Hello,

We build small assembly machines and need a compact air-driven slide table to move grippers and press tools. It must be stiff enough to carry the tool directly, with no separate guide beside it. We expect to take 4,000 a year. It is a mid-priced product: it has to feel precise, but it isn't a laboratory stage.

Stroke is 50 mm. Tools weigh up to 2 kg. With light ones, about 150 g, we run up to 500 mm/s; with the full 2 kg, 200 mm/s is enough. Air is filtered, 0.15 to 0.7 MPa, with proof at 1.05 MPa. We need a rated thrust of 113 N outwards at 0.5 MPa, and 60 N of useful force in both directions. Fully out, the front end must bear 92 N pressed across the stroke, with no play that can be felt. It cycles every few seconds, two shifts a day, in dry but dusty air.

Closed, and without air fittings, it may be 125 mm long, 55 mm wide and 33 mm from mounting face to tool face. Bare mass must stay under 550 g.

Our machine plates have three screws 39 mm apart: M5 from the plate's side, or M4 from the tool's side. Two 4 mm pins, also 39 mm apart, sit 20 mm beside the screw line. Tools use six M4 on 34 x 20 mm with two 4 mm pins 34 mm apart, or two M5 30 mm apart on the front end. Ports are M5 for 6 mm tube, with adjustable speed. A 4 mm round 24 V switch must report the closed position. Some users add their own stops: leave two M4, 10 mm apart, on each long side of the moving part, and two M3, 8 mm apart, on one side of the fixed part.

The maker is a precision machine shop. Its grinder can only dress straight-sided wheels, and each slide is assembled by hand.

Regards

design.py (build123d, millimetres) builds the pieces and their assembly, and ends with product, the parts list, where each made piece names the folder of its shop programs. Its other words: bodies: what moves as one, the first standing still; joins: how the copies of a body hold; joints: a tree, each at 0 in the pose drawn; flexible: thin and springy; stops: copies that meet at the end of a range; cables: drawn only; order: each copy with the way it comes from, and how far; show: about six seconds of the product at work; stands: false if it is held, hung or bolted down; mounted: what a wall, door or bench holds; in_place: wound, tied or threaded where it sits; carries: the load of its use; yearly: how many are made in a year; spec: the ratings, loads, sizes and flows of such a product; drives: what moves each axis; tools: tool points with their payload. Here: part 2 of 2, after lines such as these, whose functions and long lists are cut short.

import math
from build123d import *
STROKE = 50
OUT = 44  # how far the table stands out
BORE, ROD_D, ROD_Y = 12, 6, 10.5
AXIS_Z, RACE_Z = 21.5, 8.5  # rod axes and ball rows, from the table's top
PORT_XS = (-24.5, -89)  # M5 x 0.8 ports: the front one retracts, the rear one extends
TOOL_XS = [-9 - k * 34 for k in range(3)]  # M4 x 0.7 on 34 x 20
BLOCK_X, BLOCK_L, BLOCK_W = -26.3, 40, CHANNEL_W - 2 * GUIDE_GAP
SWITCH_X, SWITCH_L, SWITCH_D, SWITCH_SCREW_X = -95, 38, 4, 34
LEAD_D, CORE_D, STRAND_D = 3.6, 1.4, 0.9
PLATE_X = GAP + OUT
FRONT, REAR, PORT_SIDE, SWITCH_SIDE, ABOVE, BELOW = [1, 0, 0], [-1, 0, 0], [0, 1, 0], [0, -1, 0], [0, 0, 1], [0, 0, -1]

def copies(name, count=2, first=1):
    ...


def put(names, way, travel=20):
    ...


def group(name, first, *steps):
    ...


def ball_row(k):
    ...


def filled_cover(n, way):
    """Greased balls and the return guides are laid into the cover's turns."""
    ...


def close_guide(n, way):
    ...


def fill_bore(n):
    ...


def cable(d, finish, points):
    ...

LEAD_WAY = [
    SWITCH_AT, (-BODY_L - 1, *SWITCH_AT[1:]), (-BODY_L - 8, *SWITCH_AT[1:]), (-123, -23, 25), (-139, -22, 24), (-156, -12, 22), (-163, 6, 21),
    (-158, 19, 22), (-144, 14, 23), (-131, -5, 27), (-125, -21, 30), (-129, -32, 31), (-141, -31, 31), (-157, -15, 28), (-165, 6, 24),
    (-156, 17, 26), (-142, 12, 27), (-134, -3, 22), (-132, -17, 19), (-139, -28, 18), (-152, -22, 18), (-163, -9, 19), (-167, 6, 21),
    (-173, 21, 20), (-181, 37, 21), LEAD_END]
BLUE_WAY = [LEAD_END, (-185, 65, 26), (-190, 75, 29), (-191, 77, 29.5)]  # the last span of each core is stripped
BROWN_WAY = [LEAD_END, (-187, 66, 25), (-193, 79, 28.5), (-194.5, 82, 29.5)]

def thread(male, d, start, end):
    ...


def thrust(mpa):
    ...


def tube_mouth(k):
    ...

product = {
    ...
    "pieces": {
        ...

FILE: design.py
        "Reed switch": {"bought": "two-wire reed switch for a 4 mm round groove, 24 V DC 40 mA, closes at 2.5 mT, with moulded-in lead", "material": "PBT", "finish": "#b9bab0 plastic", "grams": 1,
                        "threads": [thread(False, 2.5, [SWITCH_SCREW_X, -SWITCH_D / 2, 0], [SWITCH_SCREW_X, SWITCH_D / 2, 0])]},
        "Cable tie": {"bought": "nylon cable tie, 3.6 wide", "material": "PA6", "finish": "black plastic", "grams": 0.3},
    },
    # The elbows swivel all round, the needles screw in and out, the switch slides along its groove and the balls circulate;
    # all stand still with the body, as they are set
    "bodies": {
        "body": ["Body-1"],
        "table": ["Table-1", "Front plate-1", "End bumper-1", "Magnet-1", *(copy for name in (
            "Plate screw", "Rod", "Rod bumper", "Magnet holder", "Piston", "Piston seal", "Rod collar", "Floating bushing", "Rod screw") for copy in copies(name))],
    },
    # The pistons and the rod, plate, guide and cover screws also take thread locker; only their threads are listed
    "joins": [
        *([name, "Body-1", "press"] for name in copies("Dowel")),
        *([name, "Body-1", "snap"] for name in copies("Retaining ring", 4)),
        *([f"Rod bumper-{n}", f"Rod-{n}", "press"] for n in (1, 2)),
        ["End bumper-1", "Front plate-1", "snap"],
    ],
    "joints": [{"name": "stroke", "type": "slide", "on": "body", "moves": "table", "at": [BLOCK_X, 0, RACE_Z], "axis": FRONT, "range": [-OUT, STROKE - OUT]}],
    "stops": [
        {"joint": "stroke", "at": -OUT, "between": ["End bumper-1", "Body-1"]},
        {"joint": "stroke", "at": STROKE - OUT, "between": ["Rod bumper-1", "Rod cover-1"]},
        {"joint": "stroke", "at": STROKE - OUT, "between": ["Rod bumper-2", "Rod cover-2"]},
    ],
    # Thrust of both pistons going out at 0.5 and 0.7 MPa; coming in it is three quarters of that. One piston is named for the two
    "drives": [{"joint": "stroke", "by": ["Body-1", "Piston-1"], "rated": thrust(0.5), "peak": thrust(0.7), "speed": 500, "brake": False}],
    # The bumpers take 0.055 J a stop, and the controllers are set to suit: 500 mm/s with up to 0.15 kg, 220 mm/s with the full 2 kg
    "tools": [{"on": "Table-1", "at": [PLATE_X + TOOL_XS[1], 0, 0], "payload_kg": 2}],
    # Air: 0.15 to 0.7 MPa from the machine's 5/2 valve to the two controllers; the machine's stop circuit vents it.
    # 24 V DC, 40 mA at most: from the machine's input card by the brown core to the reed switch, and back by the blue one.
    "cables": [
        cable(LEAD_D, "#a9a89f plastic", LEAD_WAY),
        cable(CORE_D, "#1f4f9c plastic", BLUE_WAY[:-1]), cable(STRAND_D, "copper", BLUE_WAY[-2:]),
        cable(CORE_D, "#6b4226 plastic", BROWN_WAY[:-1]), cable(STRAND_D, "copper", BROWN_WAY[-2:]),
    ],
    "order": [
        {"put": ["Body-1"]},
        put(copies("Dowel"), BELOW),
        filled_cover(1, REAR), filled_cover(2, FRONT),
        # The block, closed at its front, is filled inside the table, so the balls are captive as they go in; the pair stays together from then on
        group("block", "Guide block-1", *close_guide(1, FRONT)),
        group("guide", "Table-1", put("@block", REAR, 70),
              *(put(list(four), REAR, 60) for four in zip(*(reversed(ball_row(k)) for k in range(4)))), *close_guide(2, REAR)),
        put("@guide", BELOW), put(copies("Guide screw", 3), ABOVE, 30),
        *fill_bore(1), *fill_bore(2),
        put(copies("Rod collar"), FRONT),
        group("plate", "Front plate-1", put("End bumper-1", REAR)),
        put("@plate", FRONT), put(copies("Plate screw"), FRONT),
        put(copies("Floating bushing"), FRONT), put(copies("Rod screw"), FRONT),
        # The gaskets come on the controllers' studs, and the set screw in its switch
        put(copies("Port gasket"), PORT_SIDE),
        *(put([f"Controller {part}-{n}" for part in ("stem", "elbow", "needle")], PORT_SIDE) for n in (1, 2)),
        put("Reed switch-1", REAR, 50), put("Switch screw-1", SWITCH_SIDE),
        {"put": ["Cable tie-1"], "in_place": "tied"},
    ],
    "show": [
        {"move": {"stroke": -OUT}, "seconds": 1.2}, {"move": {"stroke": STROKE - OUT}, "seconds": 1.2},
        {"move": {"stroke": -OUT}, "seconds": 0.8}, {"move": {"stroke": STROKE - OUT}, "seconds": 0.8},
        {"move": {"stroke": -OUT}, "seconds": 0.8}, {"move": {"stroke": 0}, "seconds": 1.2},
    ],
    "carries": [{"on": ["Table-1"], "newtons": 20}],
    "stands": False,
    "mounted": ["Body-1"],
    "spec": {
        "grams": 525,  # 490 bare, and an estimated 35 for the controllers and the switch
        "volts": 24,
        "mates": [["Body-1", "M5"], ["Table-1", "M4"], ["Front plate-1", "M5"]],
        "work": [{"drive": "stroke", "by": "fluid", "out": "stroke", "travel": STROKE, "newtons": 60, "rated": thrust(0.5)}],
        "loads": [{"in": "Body-1", "bar": 10.5}, {"joint": "stroke", "newtons": thrust(0.7)},
                  {"on": "Front plate-1", "newtons": 92, "way": BELOW}],  # proof pressure, full thrust, and the rated pitch moment of 7 N m
        "flows": [{"of": "air", "bar": 7, "in": tube_mouth(k), "out": [PORT_XS[k] + 1, -ROD_Y, AXIS_Z + (BORE + ROD_D) / 4]} for k in range(2)],  # just ahead of the rod bumper
    },
}
